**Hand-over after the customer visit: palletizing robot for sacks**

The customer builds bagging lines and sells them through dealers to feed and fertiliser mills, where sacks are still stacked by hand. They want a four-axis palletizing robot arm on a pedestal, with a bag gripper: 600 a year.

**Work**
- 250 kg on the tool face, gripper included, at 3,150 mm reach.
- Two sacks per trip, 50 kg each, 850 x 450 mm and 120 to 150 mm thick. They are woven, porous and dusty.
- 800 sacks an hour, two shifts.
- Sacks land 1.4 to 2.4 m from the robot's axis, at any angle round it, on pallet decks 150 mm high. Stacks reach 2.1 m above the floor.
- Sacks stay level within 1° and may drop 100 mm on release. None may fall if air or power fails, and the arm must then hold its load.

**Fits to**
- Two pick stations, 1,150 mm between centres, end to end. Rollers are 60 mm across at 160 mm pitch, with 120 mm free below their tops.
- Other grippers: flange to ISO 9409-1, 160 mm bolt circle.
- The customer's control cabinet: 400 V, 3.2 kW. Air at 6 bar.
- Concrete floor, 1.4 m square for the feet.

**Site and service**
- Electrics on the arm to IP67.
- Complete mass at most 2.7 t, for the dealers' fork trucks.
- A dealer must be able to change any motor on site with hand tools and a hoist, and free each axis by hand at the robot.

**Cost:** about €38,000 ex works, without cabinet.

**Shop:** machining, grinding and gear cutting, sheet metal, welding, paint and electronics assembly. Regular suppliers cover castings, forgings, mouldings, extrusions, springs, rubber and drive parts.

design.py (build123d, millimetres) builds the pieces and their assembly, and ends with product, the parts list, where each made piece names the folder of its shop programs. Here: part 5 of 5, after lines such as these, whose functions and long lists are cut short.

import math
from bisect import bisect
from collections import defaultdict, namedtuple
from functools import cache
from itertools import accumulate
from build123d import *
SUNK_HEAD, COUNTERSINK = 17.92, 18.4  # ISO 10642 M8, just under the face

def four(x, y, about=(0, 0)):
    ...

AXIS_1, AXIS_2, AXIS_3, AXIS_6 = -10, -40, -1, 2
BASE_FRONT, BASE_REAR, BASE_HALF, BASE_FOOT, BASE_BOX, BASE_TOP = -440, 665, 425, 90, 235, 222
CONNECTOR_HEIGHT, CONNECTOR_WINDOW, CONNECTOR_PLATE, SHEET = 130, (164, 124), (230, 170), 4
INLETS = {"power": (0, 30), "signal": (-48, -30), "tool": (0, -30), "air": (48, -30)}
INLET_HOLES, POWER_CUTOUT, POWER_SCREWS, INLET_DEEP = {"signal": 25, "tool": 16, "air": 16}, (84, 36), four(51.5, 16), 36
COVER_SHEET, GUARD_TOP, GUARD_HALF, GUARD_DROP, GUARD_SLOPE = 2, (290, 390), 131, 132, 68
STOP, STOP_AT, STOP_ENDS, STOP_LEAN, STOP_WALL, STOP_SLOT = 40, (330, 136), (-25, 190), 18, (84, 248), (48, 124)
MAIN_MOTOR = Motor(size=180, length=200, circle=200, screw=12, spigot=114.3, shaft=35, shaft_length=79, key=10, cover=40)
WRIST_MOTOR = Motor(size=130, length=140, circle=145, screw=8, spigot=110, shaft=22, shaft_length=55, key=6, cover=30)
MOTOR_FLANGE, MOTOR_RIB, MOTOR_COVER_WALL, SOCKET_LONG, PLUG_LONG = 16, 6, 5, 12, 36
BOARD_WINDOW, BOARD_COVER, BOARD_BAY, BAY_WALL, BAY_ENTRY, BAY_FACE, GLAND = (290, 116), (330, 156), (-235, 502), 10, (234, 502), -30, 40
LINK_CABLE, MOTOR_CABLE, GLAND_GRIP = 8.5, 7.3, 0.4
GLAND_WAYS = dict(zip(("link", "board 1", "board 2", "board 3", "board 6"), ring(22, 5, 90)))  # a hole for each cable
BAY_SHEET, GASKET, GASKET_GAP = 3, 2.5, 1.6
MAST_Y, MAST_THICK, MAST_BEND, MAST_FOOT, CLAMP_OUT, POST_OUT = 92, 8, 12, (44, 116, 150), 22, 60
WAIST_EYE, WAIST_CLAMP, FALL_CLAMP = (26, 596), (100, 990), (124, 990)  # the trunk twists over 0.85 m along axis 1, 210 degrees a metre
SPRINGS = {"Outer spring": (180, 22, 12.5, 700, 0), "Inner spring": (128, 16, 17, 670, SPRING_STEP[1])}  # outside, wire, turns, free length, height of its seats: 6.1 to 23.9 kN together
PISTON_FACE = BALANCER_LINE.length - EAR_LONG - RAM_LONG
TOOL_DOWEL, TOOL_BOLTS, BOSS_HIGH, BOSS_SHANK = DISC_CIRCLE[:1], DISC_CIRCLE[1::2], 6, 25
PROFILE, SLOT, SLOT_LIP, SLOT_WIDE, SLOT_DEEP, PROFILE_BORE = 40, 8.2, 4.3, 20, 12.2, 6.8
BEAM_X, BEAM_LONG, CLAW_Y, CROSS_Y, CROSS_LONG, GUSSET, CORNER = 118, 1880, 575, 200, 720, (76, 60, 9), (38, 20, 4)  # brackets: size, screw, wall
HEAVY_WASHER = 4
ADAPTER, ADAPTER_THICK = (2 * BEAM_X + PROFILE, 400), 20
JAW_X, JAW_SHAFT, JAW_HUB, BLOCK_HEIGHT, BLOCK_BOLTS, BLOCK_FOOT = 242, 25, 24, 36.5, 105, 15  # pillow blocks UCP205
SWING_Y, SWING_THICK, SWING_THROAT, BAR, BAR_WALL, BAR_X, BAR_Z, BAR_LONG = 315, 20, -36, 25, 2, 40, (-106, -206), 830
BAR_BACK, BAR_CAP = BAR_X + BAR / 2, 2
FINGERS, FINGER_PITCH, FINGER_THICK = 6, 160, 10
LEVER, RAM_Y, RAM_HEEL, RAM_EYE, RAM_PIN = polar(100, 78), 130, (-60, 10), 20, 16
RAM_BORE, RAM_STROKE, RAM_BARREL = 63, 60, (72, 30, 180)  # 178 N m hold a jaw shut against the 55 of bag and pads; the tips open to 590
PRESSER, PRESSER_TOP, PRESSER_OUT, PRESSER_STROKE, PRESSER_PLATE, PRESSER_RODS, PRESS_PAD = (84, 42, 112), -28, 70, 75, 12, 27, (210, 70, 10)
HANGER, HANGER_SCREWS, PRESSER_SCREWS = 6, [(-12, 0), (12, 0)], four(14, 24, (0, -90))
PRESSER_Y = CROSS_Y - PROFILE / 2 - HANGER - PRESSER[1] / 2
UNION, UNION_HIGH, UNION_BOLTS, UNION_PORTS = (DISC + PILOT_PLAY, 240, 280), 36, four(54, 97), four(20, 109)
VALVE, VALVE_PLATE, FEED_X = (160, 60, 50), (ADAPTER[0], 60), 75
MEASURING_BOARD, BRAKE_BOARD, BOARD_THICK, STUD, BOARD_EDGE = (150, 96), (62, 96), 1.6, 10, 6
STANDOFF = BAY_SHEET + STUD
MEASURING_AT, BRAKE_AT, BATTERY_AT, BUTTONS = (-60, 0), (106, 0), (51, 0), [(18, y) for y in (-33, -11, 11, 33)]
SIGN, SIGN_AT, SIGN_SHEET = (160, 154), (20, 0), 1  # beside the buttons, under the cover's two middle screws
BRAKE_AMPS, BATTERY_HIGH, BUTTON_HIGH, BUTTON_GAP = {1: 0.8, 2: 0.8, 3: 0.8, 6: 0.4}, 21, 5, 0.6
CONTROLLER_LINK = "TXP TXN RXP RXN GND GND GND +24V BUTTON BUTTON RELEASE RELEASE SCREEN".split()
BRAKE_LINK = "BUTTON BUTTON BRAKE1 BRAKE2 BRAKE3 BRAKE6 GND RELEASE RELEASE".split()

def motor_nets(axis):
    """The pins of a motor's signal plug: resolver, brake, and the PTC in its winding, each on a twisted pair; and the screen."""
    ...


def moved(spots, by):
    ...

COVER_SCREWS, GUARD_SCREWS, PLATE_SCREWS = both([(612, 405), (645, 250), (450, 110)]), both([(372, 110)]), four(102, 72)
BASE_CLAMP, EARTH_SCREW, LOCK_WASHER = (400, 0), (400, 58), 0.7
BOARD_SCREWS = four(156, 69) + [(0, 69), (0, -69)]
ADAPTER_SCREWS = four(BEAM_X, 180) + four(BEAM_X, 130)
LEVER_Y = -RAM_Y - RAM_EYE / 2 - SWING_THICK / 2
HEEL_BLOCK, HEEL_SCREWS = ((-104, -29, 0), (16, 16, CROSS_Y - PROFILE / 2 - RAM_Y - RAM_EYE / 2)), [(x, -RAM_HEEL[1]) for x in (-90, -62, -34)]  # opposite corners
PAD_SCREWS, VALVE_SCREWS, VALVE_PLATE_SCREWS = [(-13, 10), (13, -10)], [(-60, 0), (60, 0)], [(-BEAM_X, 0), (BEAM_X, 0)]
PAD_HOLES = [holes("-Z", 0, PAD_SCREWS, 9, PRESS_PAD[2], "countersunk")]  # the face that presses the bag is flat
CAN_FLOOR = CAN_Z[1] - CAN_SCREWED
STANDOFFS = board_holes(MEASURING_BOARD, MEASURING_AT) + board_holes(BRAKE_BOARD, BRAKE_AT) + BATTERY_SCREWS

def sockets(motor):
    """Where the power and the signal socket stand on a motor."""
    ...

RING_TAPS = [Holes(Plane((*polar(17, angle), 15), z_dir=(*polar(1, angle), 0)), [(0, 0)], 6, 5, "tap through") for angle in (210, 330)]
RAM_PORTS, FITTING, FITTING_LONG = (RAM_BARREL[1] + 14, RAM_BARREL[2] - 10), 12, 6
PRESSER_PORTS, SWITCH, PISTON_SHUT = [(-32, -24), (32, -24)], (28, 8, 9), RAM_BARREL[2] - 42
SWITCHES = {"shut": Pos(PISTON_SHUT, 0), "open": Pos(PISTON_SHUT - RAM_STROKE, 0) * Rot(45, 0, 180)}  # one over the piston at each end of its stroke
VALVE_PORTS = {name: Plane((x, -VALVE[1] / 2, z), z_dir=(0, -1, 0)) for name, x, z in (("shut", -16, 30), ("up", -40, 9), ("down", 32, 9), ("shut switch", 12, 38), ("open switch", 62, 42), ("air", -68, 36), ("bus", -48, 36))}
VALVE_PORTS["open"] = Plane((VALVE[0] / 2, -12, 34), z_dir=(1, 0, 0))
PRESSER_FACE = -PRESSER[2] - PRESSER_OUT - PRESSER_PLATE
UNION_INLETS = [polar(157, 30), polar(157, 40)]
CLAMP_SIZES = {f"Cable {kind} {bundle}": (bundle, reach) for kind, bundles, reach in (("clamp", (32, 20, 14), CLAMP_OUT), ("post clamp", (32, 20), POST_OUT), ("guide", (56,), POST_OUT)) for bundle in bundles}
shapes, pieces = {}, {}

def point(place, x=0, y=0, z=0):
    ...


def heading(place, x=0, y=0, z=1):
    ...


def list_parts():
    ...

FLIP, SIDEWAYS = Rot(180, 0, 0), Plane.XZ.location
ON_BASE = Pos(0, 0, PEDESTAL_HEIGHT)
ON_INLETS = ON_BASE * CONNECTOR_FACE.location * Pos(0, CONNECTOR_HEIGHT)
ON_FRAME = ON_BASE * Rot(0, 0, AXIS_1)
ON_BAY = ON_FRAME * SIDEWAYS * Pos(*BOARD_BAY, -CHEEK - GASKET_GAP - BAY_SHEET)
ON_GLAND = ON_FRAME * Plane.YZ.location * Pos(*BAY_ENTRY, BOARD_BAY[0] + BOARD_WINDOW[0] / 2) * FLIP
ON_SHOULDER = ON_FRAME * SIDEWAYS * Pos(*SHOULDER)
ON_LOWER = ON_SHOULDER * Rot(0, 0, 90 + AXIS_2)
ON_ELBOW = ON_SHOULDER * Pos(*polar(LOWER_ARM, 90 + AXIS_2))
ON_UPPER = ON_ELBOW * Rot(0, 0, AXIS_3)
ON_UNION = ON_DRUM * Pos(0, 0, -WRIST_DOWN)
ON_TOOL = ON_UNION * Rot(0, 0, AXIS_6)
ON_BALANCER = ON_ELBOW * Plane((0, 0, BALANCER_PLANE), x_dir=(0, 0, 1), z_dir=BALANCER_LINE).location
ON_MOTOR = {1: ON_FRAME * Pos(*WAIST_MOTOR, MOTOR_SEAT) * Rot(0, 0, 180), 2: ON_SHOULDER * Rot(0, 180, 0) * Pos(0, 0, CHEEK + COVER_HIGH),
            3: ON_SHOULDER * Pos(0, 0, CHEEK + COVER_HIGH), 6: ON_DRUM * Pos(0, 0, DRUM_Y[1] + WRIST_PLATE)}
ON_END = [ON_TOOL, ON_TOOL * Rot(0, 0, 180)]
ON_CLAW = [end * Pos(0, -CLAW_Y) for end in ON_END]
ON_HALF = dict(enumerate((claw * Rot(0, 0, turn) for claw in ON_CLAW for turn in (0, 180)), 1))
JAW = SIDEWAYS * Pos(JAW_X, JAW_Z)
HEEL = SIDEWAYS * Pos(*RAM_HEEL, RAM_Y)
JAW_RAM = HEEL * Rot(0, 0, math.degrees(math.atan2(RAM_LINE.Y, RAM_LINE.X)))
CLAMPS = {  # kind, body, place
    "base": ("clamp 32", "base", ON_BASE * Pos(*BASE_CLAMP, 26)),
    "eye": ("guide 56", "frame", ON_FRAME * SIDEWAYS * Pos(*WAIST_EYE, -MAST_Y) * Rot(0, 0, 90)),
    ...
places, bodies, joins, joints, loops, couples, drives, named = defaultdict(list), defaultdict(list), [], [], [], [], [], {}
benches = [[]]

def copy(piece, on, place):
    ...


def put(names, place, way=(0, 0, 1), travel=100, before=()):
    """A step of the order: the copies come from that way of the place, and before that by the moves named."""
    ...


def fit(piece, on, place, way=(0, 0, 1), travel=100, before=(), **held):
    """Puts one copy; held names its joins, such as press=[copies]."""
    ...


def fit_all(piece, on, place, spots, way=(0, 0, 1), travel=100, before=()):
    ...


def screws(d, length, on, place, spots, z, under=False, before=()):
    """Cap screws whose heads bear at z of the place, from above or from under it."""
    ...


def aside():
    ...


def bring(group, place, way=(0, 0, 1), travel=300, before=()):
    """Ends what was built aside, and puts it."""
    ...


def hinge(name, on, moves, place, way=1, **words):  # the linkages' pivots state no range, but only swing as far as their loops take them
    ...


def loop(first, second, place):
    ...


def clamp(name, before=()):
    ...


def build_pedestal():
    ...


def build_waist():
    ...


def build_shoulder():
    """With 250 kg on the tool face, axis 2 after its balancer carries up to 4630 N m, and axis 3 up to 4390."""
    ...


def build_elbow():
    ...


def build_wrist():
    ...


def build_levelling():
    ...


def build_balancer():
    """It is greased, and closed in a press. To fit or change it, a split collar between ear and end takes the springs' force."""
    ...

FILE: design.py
def build_electrics():
    fit("Connector plate", "base", ON_INLETS)
    screws(6, 16, "base", ON_INLETS, PLATE_SCREWS, SHEET)
    for name, at in INLETS.items():
        fit(f"{name.title()} inlet", "base", ON_INLETS * Pos(*at, SHEET), travel=30)
    screws(4, 8, "base", ON_INLETS, moved(POWER_SCREWS, INLETS["power"]), SHEET + 4)
    fit("Gland", "frame", ON_GLAND, travel=30, before=[(150, 0, 0)], press=["Frame-1"])
    fit("Board gasket", "frame", ON_BAY * Pos(0, 0, BAY_SHEET + (GASKET_GAP - GASKET) / 2), (0, 0, -1))
    fit_all("Washer M6", "frame", ON_BAY * Pos(0, 0, BAY_SHEET), BOARD_SCREWS, (0, 0, -1), 20)
    aside()
    cover = fit("Board cover", "frame", ON_BAY)
    fit("Button guard", "frame", ON_BAY * Pos(BRAKE_AT[0] + BUTTONS[0][0], 0) * FLIP, weld=[cover])
    joins.extend([name, cover, "weld"] for name in fit_all("Standoff", "frame", ON_BAY * Pos(0, 0, BAY_SHEET), STANDOFFS, travel=20))
    joins.extend([name, cover, "snap"] for name in fit_all("Button boot", "frame", ON_BAY, moved(BUTTONS, BRAKE_AT), (0, 0, -1), 20))
    for piece, at in (("Measuring board", MEASURING_AT), ("Brake board", BRAKE_AT), ("Battery", BATTERY_AT)):
        fit(piece, "frame", ON_BAY * Pos(*at, STANDOFF))
    screws(4, 8, "frame", ON_BAY, STANDOFFS, STANDOFF + BOARD_THICK)
    bring("boards", ON_BAY, (0, 0, -1), 80)
    screws(6, 16, "frame", ON_BAY, BOARD_SCREWS[:4], 0, under=True)
    fit("Brake sign", "frame", ON_BAY * Pos(0, 0, -SIGN_SHEET), (0, 0, -1), 60)
    screws(6, 16, "frame", ON_BAY, BOARD_SCREWS[4:], -SIGN_SHEET, under=True)
    fit("Base cover", "base", ON_BASE * Pos(0, 0, BASE_BOX), (0.5, 0, 1), 125)
    screws(6, 12, "base", ON_BASE, COVER_SCREWS, BASE_BOX + COVER_SHEET)


def slot_nuts(face, length, spots):
    """Slides nuts along the slot that runs along X of the face, each from its nearer end."""
    for way in (1, -1):
        if near := [(x, 0) for x in spots if way * x > 0]:
            fit_all("Slot nut", "tool", face, near, (way, 0, 0), length / 2 + 20)


def capped(beam, piece, place, length):
    for end in (place, place * Rot(0, 180, 0)):
        fit(f"{piece} cap", "tool", end * Pos(0, 0, length / 2), travel=30, press=[beam])


def washered(length, face, spots):
    """Screws M8 on thick washers, which bridge a slot."""
    fit_all("Heavy washer", "tool", face, spots, travel=20)
    screws(8, length, "tool", face, spots, HEAVY_WASHER)


def bracket(piece, sizes, length, corner):
    _, screw, wall = sizes
    fit(piece, "tool", corner, (0, 0, -1))
    screws(8, length, "tool", corner, [(-screw, 0)], -wall, under=True)
    screws(8, length, "tool", corner * Plane.YZ.location, [(0, -screw)], -wall, under=True)


def build_gripper():
    top, inner, edge = -ADAPTER_THICK, BEAM_X - PROFILE / 2, CROSS_Y + PROFILE / 2
    crossings = [way * (CLAW_Y + y) for way in (1, -1) for y in (-CROSS_Y, CROSS_Y)]
    aside()
    adapter = fit("Adapter plate", "tool", ON_TOOL)
    fit("Dowel 12x30", "tool", ON_TOOL * Pos(*TOOL_DOWEL[0], 1 - ADAPTER_THICK), press=[adapter])
    fit("Centring boss", "tool", ON_TOOL * FLIP, (0, 0, -1), press=[adapter])
    for end in ON_END:
        beam = fit("Long beam", "tool", place := end * Pos(BEAM_X, 0, top - PROFILE) * SIDEWAYS, (1, 0, 0))
        slot_nuts(end * Pos(BEAM_X, 0, top) * Rot(0, 0, 90), BEAM_LONG, [*crossings, -CLAW_Y, CLAW_Y, *(y for x, y in ADAPTER_SCREWS if x > 0), *(way * (CLAW_Y + edge + CORNER[1]) for way in (1, -1))])
        slot_nuts(end * Plane((inner, 0, top - GUSSET[1]), x_dir=(0, 1, 0), z_dir=(-1, 0, 0)).location, BEAM_LONG, crossings)
        capped(beam, "Long beam", place, BEAM_LONG)
    screws(8, 30, "tool", ON_TOOL, ADAPTER_SCREWS, 0)
    for k, half in ON_HALF.items():
        beam = fit("Cross beam", "tool", place := half * Pos(0, -CROSS_Y) * Plane.YZ.location, (0, 1, 0))
        slot_nuts(half * Pos(0, -CROSS_Y, top) * FLIP, CROSS_LONG, [way * x for way in (1, -1) for x in (inner - GUSSET[1], JAW_X - BLOCK_BOLTS / 2, JAW_X + BLOCK_BOLTS / 2)])
        slot_nuts(half * SIDEWAYS * Pos(0, 0, CROSS_Y - PROFILE / 2) * FLIP, CROSS_LONG, [x for x, _ in moved(HEEL_SCREWS, RAM_HEEL) + HANGER_SCREWS])
        slot_nuts(*((half * SIDEWAYS * Pos(0, 0, edge), CROSS_LONG, [-BEAM_X, BEAM_X]) if k % 2 else (half * Pos(0, -CROSS_Y, PROFILE / 2), CROSS_LONG, [-FEED_X])))
        capped(beam, "Cross beam", place, CROSS_LONG)
        washered(55, half * Pos(0, -CROSS_Y, top + PROFILE), [(-BEAM_X, 0), (BEAM_X, 0)])
        build_presser(k, half)
        for way in (1, -1):
            bracket("Gusset", GUSSET, 20, half * Pos(way * inner, -CROSS_Y, top) * Rot(0, 0, 90 - 90 * way))
            if k % 2:
                bracket("Corner bracket", CORNER, 14, half * Pos(way * BEAM_X, -edge, top) * Rot(0, 0, 90) * FLIP)
    for k, half in ON_HALF.items():
        build_jaw(k, half)
    for k, claw in enumerate(ON_CLAW, 1):
        aside()
        fit("Valve plate", "tool", claw * Pos(0, 0, top))
        fit("Valve block", "tool", claw * Pos(0, 0, top + SHEET))
        screws(8, 14, "tool", claw, VALVE_SCREWS, top, under=True)
        bring(f"valves {k}", claw)
        screws(8, 14, "tool", claw, VALVE_PLATE_SCREWS, top + SHEET)
        clamp(f"feed {k}")
    bring("gripper", ON_TOOL, (0, 0, -1), 100)
    screws(8, 30, "tool", ON_TOOL, UNION_BOLTS, top, under=True)
    screws(12, 35, "tool", ON_TOOL, TOOL_BOLTS, top, under=True)

def build_presser(k, half):
    on, place, wall = f"pad {k}", half * Pos(0, -PRESSER_Y, PRESSER_TOP), half * SIDEWAYS * Pos(0, 0, CROSS_Y - PROFILE / 2 - HANGER)
    fit("Presser hanger", "tool", wall, (0, -1, 0), 200)
    screws(8, 16, "tool", wall, HANGER_SCREWS, 0, under=True)
    unit = put([copy("Presser", "tool", place), copy("Presser slide", on, place)], place, (0, 0, -1), 300)
    screws(6, 16, "tool", wall, PRESSER_SCREWS, HANGER, before=[(0, -400, 0)])
    fit("Press pad", on, place * Pos(0, 0, PRESSER_FACE - PRESS_PAD[2]), (0, 0, -1))
    fit_all("Countersunk screw M8x20", on, place * Pos(0, 0, PRESSER_FACE - PRESS_PAD[2] + (COUNTERSINK - SUNK_HEAD) / 2) * FLIP, PAD_HOLES[0].spots, travel=25)
    joints.append({"name": on, "type": "slide", "on": "tool", "moves": on, "at": point(place, 0, 0, -PRESSER[2]), "axis": heading(place), "range": [PRESSER_OUT - PRESSER_STROKE, PRESSER_OUT]})
    drives.append({"joint": on, "by": unit, "rated": 220, "peak": 295, "speed": 400})


def build_jaw(k, half):
    on, jaw, across = f"jaw {k}", half * JAW, Rot(90, 0, 0) * Pos(0, 0, -JAW_HUB)
    fit("Heel block", "tool", half * HEEL * Pos(0, 0, RAM_EYE / 2), (0, 1, 0))
    screws(8, 50, "tool", half * HEEL, HEEL_SCREWS, RAM_EYE / 2, under=True)
    aside()
    shaft = fit("Jaw shaft", on, jaw)
    hubs = {-LEVER_Y: fit("Jaw lever", on, jaw * Pos(0, 0, -LEVER_Y - SWING_THICK / 2), travel=220)}
    for way in (1, -1):
        place = jaw * Pos(0, 0, way * CROSS_Y)
        put([copy("Pillow block", "tool", place), copy("Pillow block ring", on, place)], place, (0, 0, way), 160)
        for row in RING_TAPS:
            fit("Set screw M6", on, place * row.plane.location * Pos(0, 0, 1.5), travel=10)
        hubs[way * SWING_Y] = fit("Swing arm", on, jaw * Pos(0, 0, way * SWING_Y - SWING_THICK / 2), (0, 0, way))
    for z, hub in hubs.items():
        fit("Dowel 8x50", on, jaw * Pos(0, 0, z) * Rot(0, 0, 90 * (z == -LEVER_Y)) * across, press=[hub, shaft])
    bring(on, jaw, (0, -1, 0), 200)
    washered(30, half * Pos(JAW_X, 0, -ADAPTER_THICK - BLOCK_FOOT) * FLIP, four(BLOCK_BOLTS / 2, CROSS_Y))
    aside()
    bars = fit_all("Finger bar", on, jaw, [(BAR_X, z) for z in BAR_Z])
    for n in range(FINGERS):
        fit("Finger", on, jaw * Pos(0, 0, (n - (FINGERS - 1) / 2) * FINGER_PITCH - FINGER_THICK / 2), (-1, 0, 0), weld=bars)  # TIG fillet welds
    for bar, z in zip(bars, BAR_Z):
        for turn in (Location(), FLIP):
            fit("Bar cap", on, jaw * Pos(BAR_X, z) * turn * Pos(0, 0, BAR_LONG / 2 - BAR_CAP), travel=20, weld=[bar])
    bring(f"comb {k}", jaw, (-0.1, -1, 0))
    screws(8, 20, on, jaw * Plane.YZ.location, [(z, way * SWING_Y) for z in BAR_Z for way in (1, -1)], BAR_BACK - BAR_WALL, under=True, before=[(0, 0, -BAR)])
    ram, tip = half * JAW_RAM, jaw * Pos(*LEVER, RAM_Y)
    aside()
    unit = put([copy("Jaw cylinder", f"cylinder {k}", ram), copy("Jaw cylinder rod", f"ram {k}", ram)], ram)
    for name, holder in SWITCHES.items():
        named[name, k] = fit("Jaw switch", f"cylinder {k}", ram * holder, (0, 0, -1), 60, press=unit[:1])  # a band round the barrel holds it
    bring(f"cylinder {k}", ram, (0, 1, 0), 100)
    for pin_on, place in (("tool", half * HEEL), (on, tip)):
        fit("Shoulder screw", pin_on, place * Pos(0, 0, -RAM_EYE / 2) * FLIP, travel=45)
    hinge(on, "tool", on, jaw)
    hinge(f"heel {k}", "tool", f"cylinder {k}", half * HEEL)
    joints.append({"name": f"ram {k}", "type": "slide", "on": f"cylinder {k}", "moves": f"ram {k}", "at": point(ram, RAM_BARREL[2]), "axis": heading(ram, -1, 0, 0), "range": [0, RAM_STROKE]})
    drives.append({"joint": f"ram {k}", "by": unit, "rated": 1680, "peak": 1870, "speed": 300})
    loop(f"ram {k}", on, tip)


def copies(piece):
    return [place * shapes[piece] for place in places[piece]]


# Wiring
#
# The controller stands in a cabinet of its own and feeds the base's inlets. Its stop circuit, with the gates of the fence
# that guards the robot, opens two contactors before the drives and takes RELEASE away, so that the spring brakes close in 40 ms.
# The base is open below: only jacketed cables and the sealed backs of the inlets lie in it.
# It fuses the 24 V lines: +24V and TOOL with 2 A, RELEASE and BUTTON with 4 A.
#   U, V, W   400 V from the four drives: 14 A to motors 1 to 3 (35 A for seconds) through contacts of 40 A and single screened cores; 4 A to motor 6 in one screened cable
#   PE        from the power inlet to each motor, and to a screw of its own in the base
#   +24V      0.5 A: measuring board, which reads the resolvers and the PTCs and reports on RS-422; a hot motor stops the robot
#   SCREEN    the signal cables' screens, from a pin of each plug to the measuring board's screen plane, which its screws bond to the frame
#   BATTERY   3.6 V, 0.2 mA while +24V is off: keeps the turn counts for three years
#   RELEASE   24 V, 2.8 A while the motors are on: brake board, diodes, motors' signal cables, brakes
#   BUTTON    24 V, 2.8 A, only while the cabinet's key switch is on brake release, and from a standby battery in a power cut: the brake board's buttons, each of which releases one brake through a transistor
#   TOOL      24 V, 1 A and CAN through the slip ring: valve blocks, which switch the cylinders and read the jaw switches
#   Air       6 bar through the rotary union: valve blocks, jaw cylinders, pressers

COLOURS = ["white", "brown", "green", "yellow", "grey", "pink", "blue", "red", "black", "violet", "orange", "white"]


def end(on, by, place, z=0, way=1, **words):
    """A cable's end on the place's Z axis."""
    return {"on": on, "by": by, "at": point(place, 0, 0, z), "out": heading(place, 0, 0, way), "row": heading(place, 1, 0, 0), **words}


def along(place, **words):
    return {"at": point(place), "along": heading(place, 1, 0, 0), **words}


def clamped(name):
    kind, _, place = CLAMPS[name]
    return along(place * Pos(0, 0, CLAMP_SIZES[f"Cable {kind}"][1]), by=named[name])


def cable(kind, d, start, finish, nets=(), amps=()):
    cores = [[net, str(pin), str(pin), {"PE": "green-yellow", "SCREEN": "grey"}.get(net) or COLOURS[pin - 1], load] for pin, (net, load) in enumerate(zip(nets, amps), 1)]
    return {"kind": kind, "d": d, "from": start, "to": finish, **({"cores": cores} if cores else {})}


def tool_lines(air, hose, bus, amps):
    return [cable(f"PU hose {hose}x{hose - 3}", hose, *air), cable("4x0.34 screened twisted-pair robot cable", 5.7, *bus, ["TOOL", "CANH", "GND", "CANL"], [amps, 0.05, amps, 0.05])]


def robot_harness():
    inlet = lambda name, by, **words: end(f"{name.title()} inlet-1", by, ON_INLETS * Pos(*INLETS[name]), SHEET - INLET_DEEP, -1, **words)
    ends = {"power": inlet("power", "heavy-duty 16", drawn="Power inlet-1", amps=40), "signal": inlet("signal", "M23 16", drawn="Signal inlet-1", fitted_in_place=True),
            "tool": inlet("tool", "M12 4", drawn="Tool inlet-1"), "air": inlet("air", "fitting"), "link": {"board": "Measuring board-1", "ref": "J1"},
            **{name: end("Union stator-1", by, ON_UNION * Pos(*at), UNION_HIGH + FITTING_LONG) for name, by, at in zip(("union air", "union bus"), ("fitting", "M12 4"), UNION_INLETS)}}
    cables = [cable("12x0.34 screened twisted-pair robot cable", LINK_CABLE, "signal", "link", CONTROLLER_LINK, [0.05] * 4 + [1.1] * 3 + [0.5] + [1.4] * 4 + [0]), *tool_lines(("air", "union air"), 10, ("tool", "union bus"), 1)]
    earths = []
    for k, (axis, brake) in enumerate(BRAKE_AMPS.items(), 2):
        motor, amps = (WRIST_MOTOR, 4) if axis == 6 else (MAIN_MOTOR, 14)
        for name, by, socket in zip(("power", "signal"), ("M23 4", "M17 12"), sockets(motor)):
            ends[f"{name} {axis}"] = end(named["motor", axis][0], by, ON_MOTOR[axis] * socket, 2 + PLUG_LONG, drawn=named[f"{name.title()} plug", axis])
        ends[f"board {axis}"] = {"board": "Measuring board-1", "ref": f"J{k}", "keyed": "numbered sleeves, and lengths in steps"}
        feed = cable("4x0.75 screened 600 V robot cable", 6.9, "power", f"power {axis}", [f"{phase}{axis}" for phase in "UVW"] + ["PE"], [amps] * 3 + [0])
        for core in feed["cores"]:
            core[1] = str(4 * (k - 2) + int(core[1]))
        if motor is MAIN_MOTOR:  # single cores bear 320 degrees of twist a metre, a cable of four only 160
            cables += [{**feed, "kind": "1x4 screened 600 V robot cable", "d": 6.2, "cores": [core]} for core in feed["cores"][:3]]
            earths.append(["PE", f"power.{4 * (k - 1)}", f"power {axis}.4", "4 mm2 flex 600 V green-yellow"])
        else:
            cables.append(feed)
        cables.append(cable("10x0.25 screened twisted-pair robot cable", MOTOR_CABLE, f"board {axis}", f"signal {axis}", motor_nets(axis), [0.05] * 6 + [brake] * 2 + [0.05, 0.05, 0]))
    holds = {**{name: clamped(name) for name in CLAMPS if not name.startswith(("feed", "eye"))}, "deck": along(ON_FRAME * Pos(40, *BAY_ENTRY)),
             **{f"gland {plug}": along(ON_GLAND * Pos(*at, -6) * Rot(0, 90, 0), by="Gland-1") for plug, at in GLAND_WAYS.items()}}
    frame = lambda *at: point(ON_FRAME, *at)
    tied, sleeved = lambda *via: {"via": list(via), "cover": "ties"}, lambda *via: {"via": list(via), "cover": "sleeve"}
    riser = ["base", 1330, point(ON_BASE, 160, 0, 35), point(ON_BASE, 0, 0, 150), frame(8, 14, 430), frame(WAIST_EYE[0], MAST_Y - POST_OUT, WAIST_EYE[1]), "waist", 230, frame(112, 96, 1066), "fall"]
    arms = ["shoulder", 805, point(ON_SHOULDER, 30, 10, -68), point(ON_LOWER, 250, 40, -50), "foot", 425, "neck", 975, point(ON_ELBOW), point(ON_UPPER, -60, 150),
            "root", 380, point(ON_UPPER, -600, 165, -88), "window", 470, "tip", 285, "wrist"]
    runs = [{"via": riser, "cover": "white sleeve"}, tied(*arms),  # in the sleeve the cables lie loose, to twist
            sleeved("fall", 440, frame(156, 130, 850), frame(120, 68, 775), "shoulder"),
            tied("power", 270, "base"), ["signal", 255, "base"], ["tool", 245, "base"], ["air", 255, "base"],
            ["wrist", 180, "power 6"], ["wrist", 165, "signal 6"], ["wrist", 190, "union air"], ["wrist", 155, "union bus"],
            tied("fall", 595, frame(140, 200, 800), frame(150, 234, 580), "deck"),
            *(["deck", 130, f"gland {plug}", 235, plug] for plug in GLAND_WAYS),
            sleeved("deck", 330, frame(200, 240, 560), "power 1"), ["deck", 375, frame(236, 250, 560), "signal 1"],
            tied("deck", 405, frame(130, 290, 570), "cheek 2"), sleeved("cheek 2", 445, frame(-270, 450, 560), "power 2"), ["cheek 2", 430, frame(-250, 450, 560), "signal 2"],
            tied("deck", 525, frame(300, 190, 520), "motor", 740, frame(290, -190, 560), frame(80, -320, 450), "cheek 3"),
            sleeved("cheek 3", 480, frame(-280, -500, 490), "power 3"), ["cheek 3", 510, frame(-310, -500, 480), "signal 3"]]
    return {"name": "Robot", "after": "Gland-1", "ends": ends, "holds": holds, "runs": runs, "cables": cables, "wires": earths}


def lead(name, start, finish, length, **words):
    return {"name": name, "ends": {"a": start, "b": finish}, "runs": [["a", length, "b"]], **words}


def harnesses():
    board = lambda piece, ref: {"board": f"{piece} board-1", "ref": ref}
    wires = lambda nets, amps: [[net, f"a.{pin}", f"b.{pin}", "AWG22 " + ("black" if net == "GND" else "red"), amps] for pin, net in enumerate(nets, 1)]
    valve = lambda k, port, by: end(f"Valve block-{(k + 1) // 2}", by, ON_HALF[k] * Pos(0, 0, SHEET - ADAPTER_THICK) * VALVE_PORTS[port].location, FITTING_LONG)
    out = [robot_harness(),
           lead("Earth", end("Power inlet-1", "lead", ON_INLETS * Pos(*INLETS["power"]) * Pos(36, 0), SHEET - INLET_DEEP, -1),
                {**end(named["earth"], "ring M6", ON_BASE * Pos(*EARTH_SCREW, 26) * Rot(0, 90, 0)), "row": [0, 0, 1]}, 280, after="Gland-1", wires=[["PE", "a.1", "b.1", "6 mm2 green-yellow"]]),
           lead("Brake link", board("Measuring", "J6"), board("Brake", "J1"), 140, after="Battery-1", wires=wires(BRAKE_LINK, 1.4)),
           lead("Battery lead", end("Battery-1", "lead", ON_BAY * Pos(*BATTERY_AT, STANDOFF) * Pos(-10, 24), BATTERY_HIGH), board("Measuring", "J7"), 55, after="Battery-1", wires=wires(["BATTERY", "GND"], 0.1))]
    for k, side in enumerate(ON_END, 1):
        air, bus = (end("Union rotor-1", by, side * Pos(*at), -FITTING_LONG, -1) for by, at in (("fitting", UNION_PORTS[3]), ("M12 4", UNION_PORTS[2])))
        out.append({"name": f"Claw {k}", "ends": {"air": air, "bus": bus, "valve air": valve(2 * k, "air", "fitting"), "valve bus": valve(2 * k, "bus", "M12 4")}, "holds": {"beam": clamped(f"feed {k}")},
                    "runs": [["air", 355, point(side, 30, -190, -70), "beam", 175, "valve air"], ["bus", 380, point(side, 0, -190, -100), "beam", 135, "valve bus"]],
                    "cables": tool_lines(("air", "valve air"), 8, ("bus", "valve bus"), 0.5)})
    for k, half in ON_HALF.items():
        ram, presser, hose = half * JAW_RAM, half * Pos(0, -PRESSER_Y, PRESSER_TOP) * SIDEWAYS, [cable("PU hose 6x4", 6, "a", "b")]
        for port, x, length in zip(("shut", "open"), RAM_PORTS, (53, 100)):
            out.append(lead(f"Jaw {k} {port}", valve(k, port, "fitting"), end(f"Jaw cylinder-{k}", "fitting", ram * Pos(x, 0), -RAM_BARREL[0] / 2 - FITTING_LONG, -1), length, cables=hose))
        for port, at in zip(("up", "down"), PRESSER_PORTS):
            out.append(lead(f"Pad {k} {port}", valve(k, port, "fitting"), end(f"Presser-{k}", "fitting", presser * Pos(*at), -PRESSER[1] / 2 - FITTING_LONG, -1), 110, cables=hose))
        for (name, holder), length in zip(SWITCHES.items(), (67, 60)):
            switch = end(named[name, k], "lead", ram * holder * Pos(0, 0, -RAM_BARREL[0] / 2 - 4) * Rot(0, -90, 0), SWITCH[0] / 2)
            out.append(lead(f"Jaw {k} {name} switch", {**valve(k, f"{name} switch", "M8 3"), "keyed": "marked sleeves"}, switch, length,
                            cables=[cable("3x0.14 robot cable", 3.5, "a", "b", ["TOOL", name.upper(), "GND"], [0.05] * 3)]))
    return out


def stand(waist, lower, upper, tool):
    return {"axis 1": waist - AXIS_1, "axis 2": lower - AXIS_2, "axis 3": upper - AXIS_3, "axis 6": tool - AXIS_6}


OPEN = {f"{name} {k}": travel for k in ON_HALF for name, travel in (("ram", RAM_STROKE), ("pad", PRESSER_OUT))}
SHUT = dict.fromkeys(OPEN, 0)

if __name__ == "__main__":
    list_parts()
    for build in (build_pedestal, build_waist, build_shoulder, build_elbow, build_wrist, build_levelling, build_balancer, build_gripper, build_electrics):
        build()
    assembly = Compound(children=[
        *copies("Pedestal foot"),  # Pedestal foot
        *copies("Pedestal leg"),  # Pedestal leg
        *copies("Pedestal rail"),  # Pedestal rail
        *copies("Pedestal bearer"),  # Pedestal bearer
        *copies("Pedestal top"),  # Pedestal top
        *copies("Dowel 16x40"),  # Dowel 16x40
        *copies("Diamond pin 16x40"),  # Diamond pin 16x40
        *copies("Frame"),  # Frame
        *copies("Lip seal"),  # Lip seal
        *copies("Waist ring"),  # Waist ring
        *copies("Dowel 8x30"),  # Dowel 8x30
        *copies("Diamond pin 8x30"),  # Diamond pin 8x30
        *copies("Waist case seal"),  # Waist case seal
        *copies("Waist ring seal"),  # Waist ring seal
        *copies("Waist reducer case"),  # Waist reducer case
        *copies("Waist reducer carrier"),  # Waist reducer carrier
        *copies("Waist reducer input"),  # Waist reducer input
        *copies("Centre gear"),  # Centre gear
        *copies("Screw M12x50"),  # Screw M12x50
        *copies("Screw M8x40"),  # Screw M8x40
        *copies("Oil plug"),  # Oil plug
        *copies("Screw M12x80"),  # Screw M12x80
        *copies("Base"),  # Base
        *copies("Cable tube"),  # Cable tube
        *copies("Collar seal"),  # Collar seal
        *copies("Cable clamp 32"),  # Cable clamp 32
        *copies("Lock washer"),  # Lock washer
        *copies("Screw M6x16"),  # Screw M6x16
        *copies("Cable guard"),  # Cable guard
        *copies("Screw M6x12"),  # Screw M6x12
        *copies("Stop pin"),  # Stop pin
        *copies("Dowel 16x70"),  # Dowel 16x70
        *copies("Screw M16x60"),  # Screw M16x60
        *copies("Base washer"),  # Base washer
        *copies("Base bolt"),  # Base bolt
        *copies("Motor seal"),  # Motor seal
        *copies("Main stator"),  # Main stator
        *copies("Main rotor"),  # Main rotor
        *copies("Main brake"),  # Main brake
        *copies("Main resolver"),  # Main resolver
        *copies("Waist pinion"),  # Waist pinion
        *copies("Pinion washer"),  # Pinion washer
        *copies("Screw M12x30"),  # Screw M12x30
        *copies("Motor gasket"),  # Motor gasket
        *copies("Motor cover"),  # Motor cover
        *copies("Screw M5x35"),  # Screw M5x35
        *copies("Power plug"),  # Power plug
        *copies("Signal plug"),  # Signal plug
        *copies("Block buffer"),  # Block buffer
        *copies("Round buffer"),  # Round buffer
        *copies("Damper"),  # Damper
        *copies("Cable clamp 20"),  # Cable clamp 20
        *copies("Lower arm"),  # Lower arm
        *copies("Elbow cap"),  # Elbow cap
        *copies("Elbow bearing inner"),  # Elbow bearing inner
        *copies("Elbow bearing outer"),  # Elbow bearing outer
        *copies("Elbow seal"),  # Elbow seal
        *copies("Crank bearing inner"),  # Crank bearing inner
        *copies("Crank bearing outer"),  # Crank bearing outer
        *copies("Crank"),  # Crank
        *copies("Counterweight"),  # Counterweight
        *copies("Screw M16x100"),  # Screw M16x100
        *copies("Inner hub seal"),  # Inner hub seal
        *copies("Outer hub seal"),  # Outer hub seal
        *copies("Arm case seal"),  # Arm case seal
        *copies("Arm reducer case"),  # Arm reducer case
        *copies("Arm reducer carrier"),  # Arm reducer carrier
        *copies("Screw M16x140"),  # Screw M16x140
        *copies("Screw M12x45"),  # Screw M12x45
        *copies("Cover seal"),  # Cover seal
        *copies("Gear cover"),  # Gear cover
        *copies("Screw M12x35"),  # Screw M12x35
        *copies("Level plug"),  # Level plug
        *copies("Arm reducer input"),  # Arm reducer input
        *copies("Upper arm"),  # Upper arm
        *copies("Elbow shim"),  # Elbow shim
        *copies("Balancer shaft"),  # Balancer shaft
        *copies("Screw M10x30"),  # Screw M10x30
        *copies("Triangle shaft"),  # Triangle shaft
        *copies("Parallel rod"),  # Parallel rod
        *copies("Pivot bearing inner"),  # Pivot bearing inner
        *copies("Pivot bearing outer"),  # Pivot bearing outer
        *copies("Retaining ring"),  # Retaining ring
        *copies("Small thrust ring"),  # Small thrust ring
        *copies("Spacer"),  # Spacer
        *copies("Large thrust ring"),  # Large thrust ring
        *copies("Fork pin"),  # Fork pin
        *copies("Pin washer"),  # Pin washer
        *copies("Screw M10x20"),  # Screw M10x20
        *copies("Cable mast"),  # Cable mast
        *copies("Screw M8x20"),  # Screw M8x20
        *copies("Cable guide 56"),  # Cable guide 56
        *copies("Cable post clamp 32"),  # Cable post clamp 32
        *copies("Wrist housing"),  # Wrist housing
        *copies("Wrist sleeve"),  # Wrist sleeve
        *copies("Wrist bearing inner"),  # Wrist bearing inner
        *copies("Wrist bearing outer"),  # Wrist bearing outer
        *copies("Pivot seal"),  # Pivot seal
        *copies("Wrist spacer"),  # Wrist spacer
        *copies("Cable post clamp 20"),  # Cable post clamp 20
        *copies("Wrist reducer case"),  # Wrist reducer case
        *copies("Wrist reducer carrier"),  # Wrist reducer carrier
        *copies("Wrist plate seal"),  # Wrist plate seal
        *copies("Wrist plate"),  # Wrist plate
        *copies("Wrist case seal"),  # Wrist case seal
        *copies("Screw M8x35"),  # Screw M8x35
        *copies("Wrist motor seal"),  # Wrist motor seal
        *copies("Wrist stator"),  # Wrist stator
        *copies("Wrist rotor"),  # Wrist rotor
        *copies("Wrist brake"),  # Wrist brake
        *copies("Wrist resolver"),  # Wrist resolver
        *copies("Wrist reducer input"),  # Wrist reducer input
        *copies("Screw M8x30"),  # Screw M8x30
        *copies("Wrist motor gasket"),  # Wrist motor gasket
        *copies("Wrist motor cover"),  # Wrist motor cover
        *copies("Tool disc"),  # Tool disc
        *copies("Tool disc seal"),  # Tool disc seal
        *copies("Drain plug"),  # Drain plug
        *copies("Screw M10x35"),  # Screw M10x35
        *copies("Union stator"),  # Union stator
        *copies("Union rotor"),  # Union rotor
        *copies("Wrist pin"),  # Wrist pin
        *copies("Lock nut"),  # Lock nut
        *copies("Triangle"),  # Triangle
        *copies("Triangle sleeve"),  # Triangle sleeve
        *copies("Lower level tube"),  # Lower level tube
        *copies("Rod eye"),  # Rod eye
        *copies("Rod pin"),  # Rod pin
        *copies("Pivot cap"),  # Pivot cap
        *copies("Upper level tube"),  # Upper level tube
        *copies("Balancer tube"),  # Balancer tube
        *copies("Balancer end"),  # Balancer end
        *copies("Guide bush"),  # Guide bush
        *copies("Rod wiper"),  # Rod wiper
        *copies("Grease nipple"),  # Grease nipple
        *copies("Outer spring"),  # Outer spring
        *copies("Inner spring"),  # Inner spring
        *copies("Balancer rod"),  # Balancer rod
        *copies("Piston"),  # Piston
        *copies("Set screw M8"),  # Set screw M8
        *copies("Guide sleeve"),  # Guide sleeve
        *copies("Slotted pin"),  # Slotted pin
        *copies("Guide band"),  # Guide band
        *copies("Balancer ear"),  # Balancer ear
        *copies("Balancer head"),  # Balancer head
        *copies("Set screw M6"),  # Set screw M6
        *copies("Adapter plate"),  # Adapter plate
        *copies("Dowel 12x30"),  # Dowel 12x30
        *copies("Centring boss"),  # Centring boss
        *copies("Long beam"),  # Long beam
        *copies("Slot nut"),  # Slot nut
        *copies("Long beam cap"),  # Long beam cap
        *copies("Cross beam"),  # Cross beam
        *copies("Cross beam cap"),  # Cross beam cap
        *copies("Heavy washer"),  # Heavy washer
        *copies("Screw M8x55"),  # Screw M8x55
        *copies("Presser hanger"),  # Presser hanger
        *copies("Screw M8x16"),  # Screw M8x16
        *copies("Presser"),  # Presser
        *copies("Presser slide"),  # Presser slide
        *copies("Press pad"),  # Press pad
        *copies("Countersunk screw M8x20"),  # Countersunk screw M8x20
        *copies("Gusset"),  # Gusset
        *copies("Corner bracket"),  # Corner bracket
        *copies("Screw M8x14"),  # Screw M8x14
        *copies("Heel block"),  # Heel block
        *copies("Screw M8x50"),  # Screw M8x50
        *copies("Jaw shaft"),  # Jaw shaft
        *copies("Jaw lever"),  # Jaw lever
        *copies("Pillow block"),  # Pillow block
        *copies("Pillow block ring"),  # Pillow block ring
        *copies("Swing arm"),  # Swing arm
        *copies("Dowel 8x50"),  # Dowel 8x50
        *copies("Finger bar"),  # Finger bar
        *copies("Finger"),  # Finger
        *copies("Bar cap"),  # Bar cap
        *copies("Jaw cylinder"),  # Jaw cylinder
        *copies("Jaw cylinder rod"),  # Jaw cylinder rod
        *copies("Jaw switch"),  # Jaw switch
        *copies("Shoulder screw"),  # Shoulder screw
        *copies("Valve plate"),  # Valve plate
        *copies("Valve block"),  # Valve block
        *copies("Cable clamp 14"),  # Cable clamp 14
        *copies("Connector plate"),  # Connector plate
        *copies("Power inlet"),  # Power inlet
        *copies("Signal inlet"),  # Signal inlet
        *copies("Tool inlet"),  # Tool inlet
        *copies("Air inlet"),  # Air inlet
        *copies("Screw M4x8"),  # Screw M4x8
        *copies("Gland"),  # Gland
        *copies("Board gasket"),  # Board gasket
        *copies("Washer M6"),  # Washer M6
        *copies("Board cover"),  # Board cover
        *copies("Button guard"),  # Button guard
        *copies("Standoff"),  # Standoff
        *copies("Button boot"),  # Button boot
        *copies("Measuring board"),  # Measuring board
        *copies("Brake board"),  # Brake board
        *copies("Battery"),  # Battery
        *copies("Brake sign"),  # Brake sign
        *copies("Base cover"),  # Base cover
    ])
    product = {
        "name": "Four-axis palletizing robot with bag gripper",
        "yearly": 600,
        "pieces": pieces,
        "bodies": bodies,
        "joins": joins,
        "joints": joints,
        "loops": loops,
        "couples": couples,
        "followers": [{"joint": "stop pin", "between": ["Stop pin-1", "Waist ring-1"], "pushed": True}],
        "stops": [{"joint": "stop pin", "at": at, "between": ["Stop pin-1", "Base-1"]} for at in (0, 2 * STOP_LEAN)],
        "drives": drives,
        "springs": [{"copy": f"{name}-1", "from": ["balancer rod", point(ON_BALANCER, 0, 0, PISTON_FACE + seat)], "to": ["balancer", point(ON_BALANCER, 0, 0, CAN_FLOOR - seat)]}
                    for name, (*_, seat) in SPRINGS.items()],
        "tools": [{"on": "Tool disc-1", "at": point(ON_TOOL, 0, 0, -300), "payload_kg": 150}],  # what the gripper's 100 kg leave of the 250; two bags weigh 100
        "harnesses": harnesses(),
        "order": benches[0],
        "stands": False,
        "mounted": named["feet"],
        "spec": {"volts": 400, "watts": 3200, "ip": 67, "grams": 1650000 + 490000 + 100000},
        "show": [  # takes two bags from the conveyor and lays them on the pallet; the swings stay within the rated torque of axis 1
            {"move": {**stand(-10, 25, 55, 0), **OPEN}, "seconds": 1.4},
            {"move": SHUT, "seconds": 0.4},
            {"move": stand(-10, 5, 15, 0), "seconds": 0.9},
            {"move": stand(70, 25, 15, 90), "seconds": 1.8},
            {"move": stand(70, 50, 55, 90), "seconds": 0.9},
            {"move": OPEN, "seconds": 0.4},
            {"move": {**stand(AXIS_1, AXIS_2, AXIS_3, AXIS_6), **SHUT}, "seconds": 1.9}]}
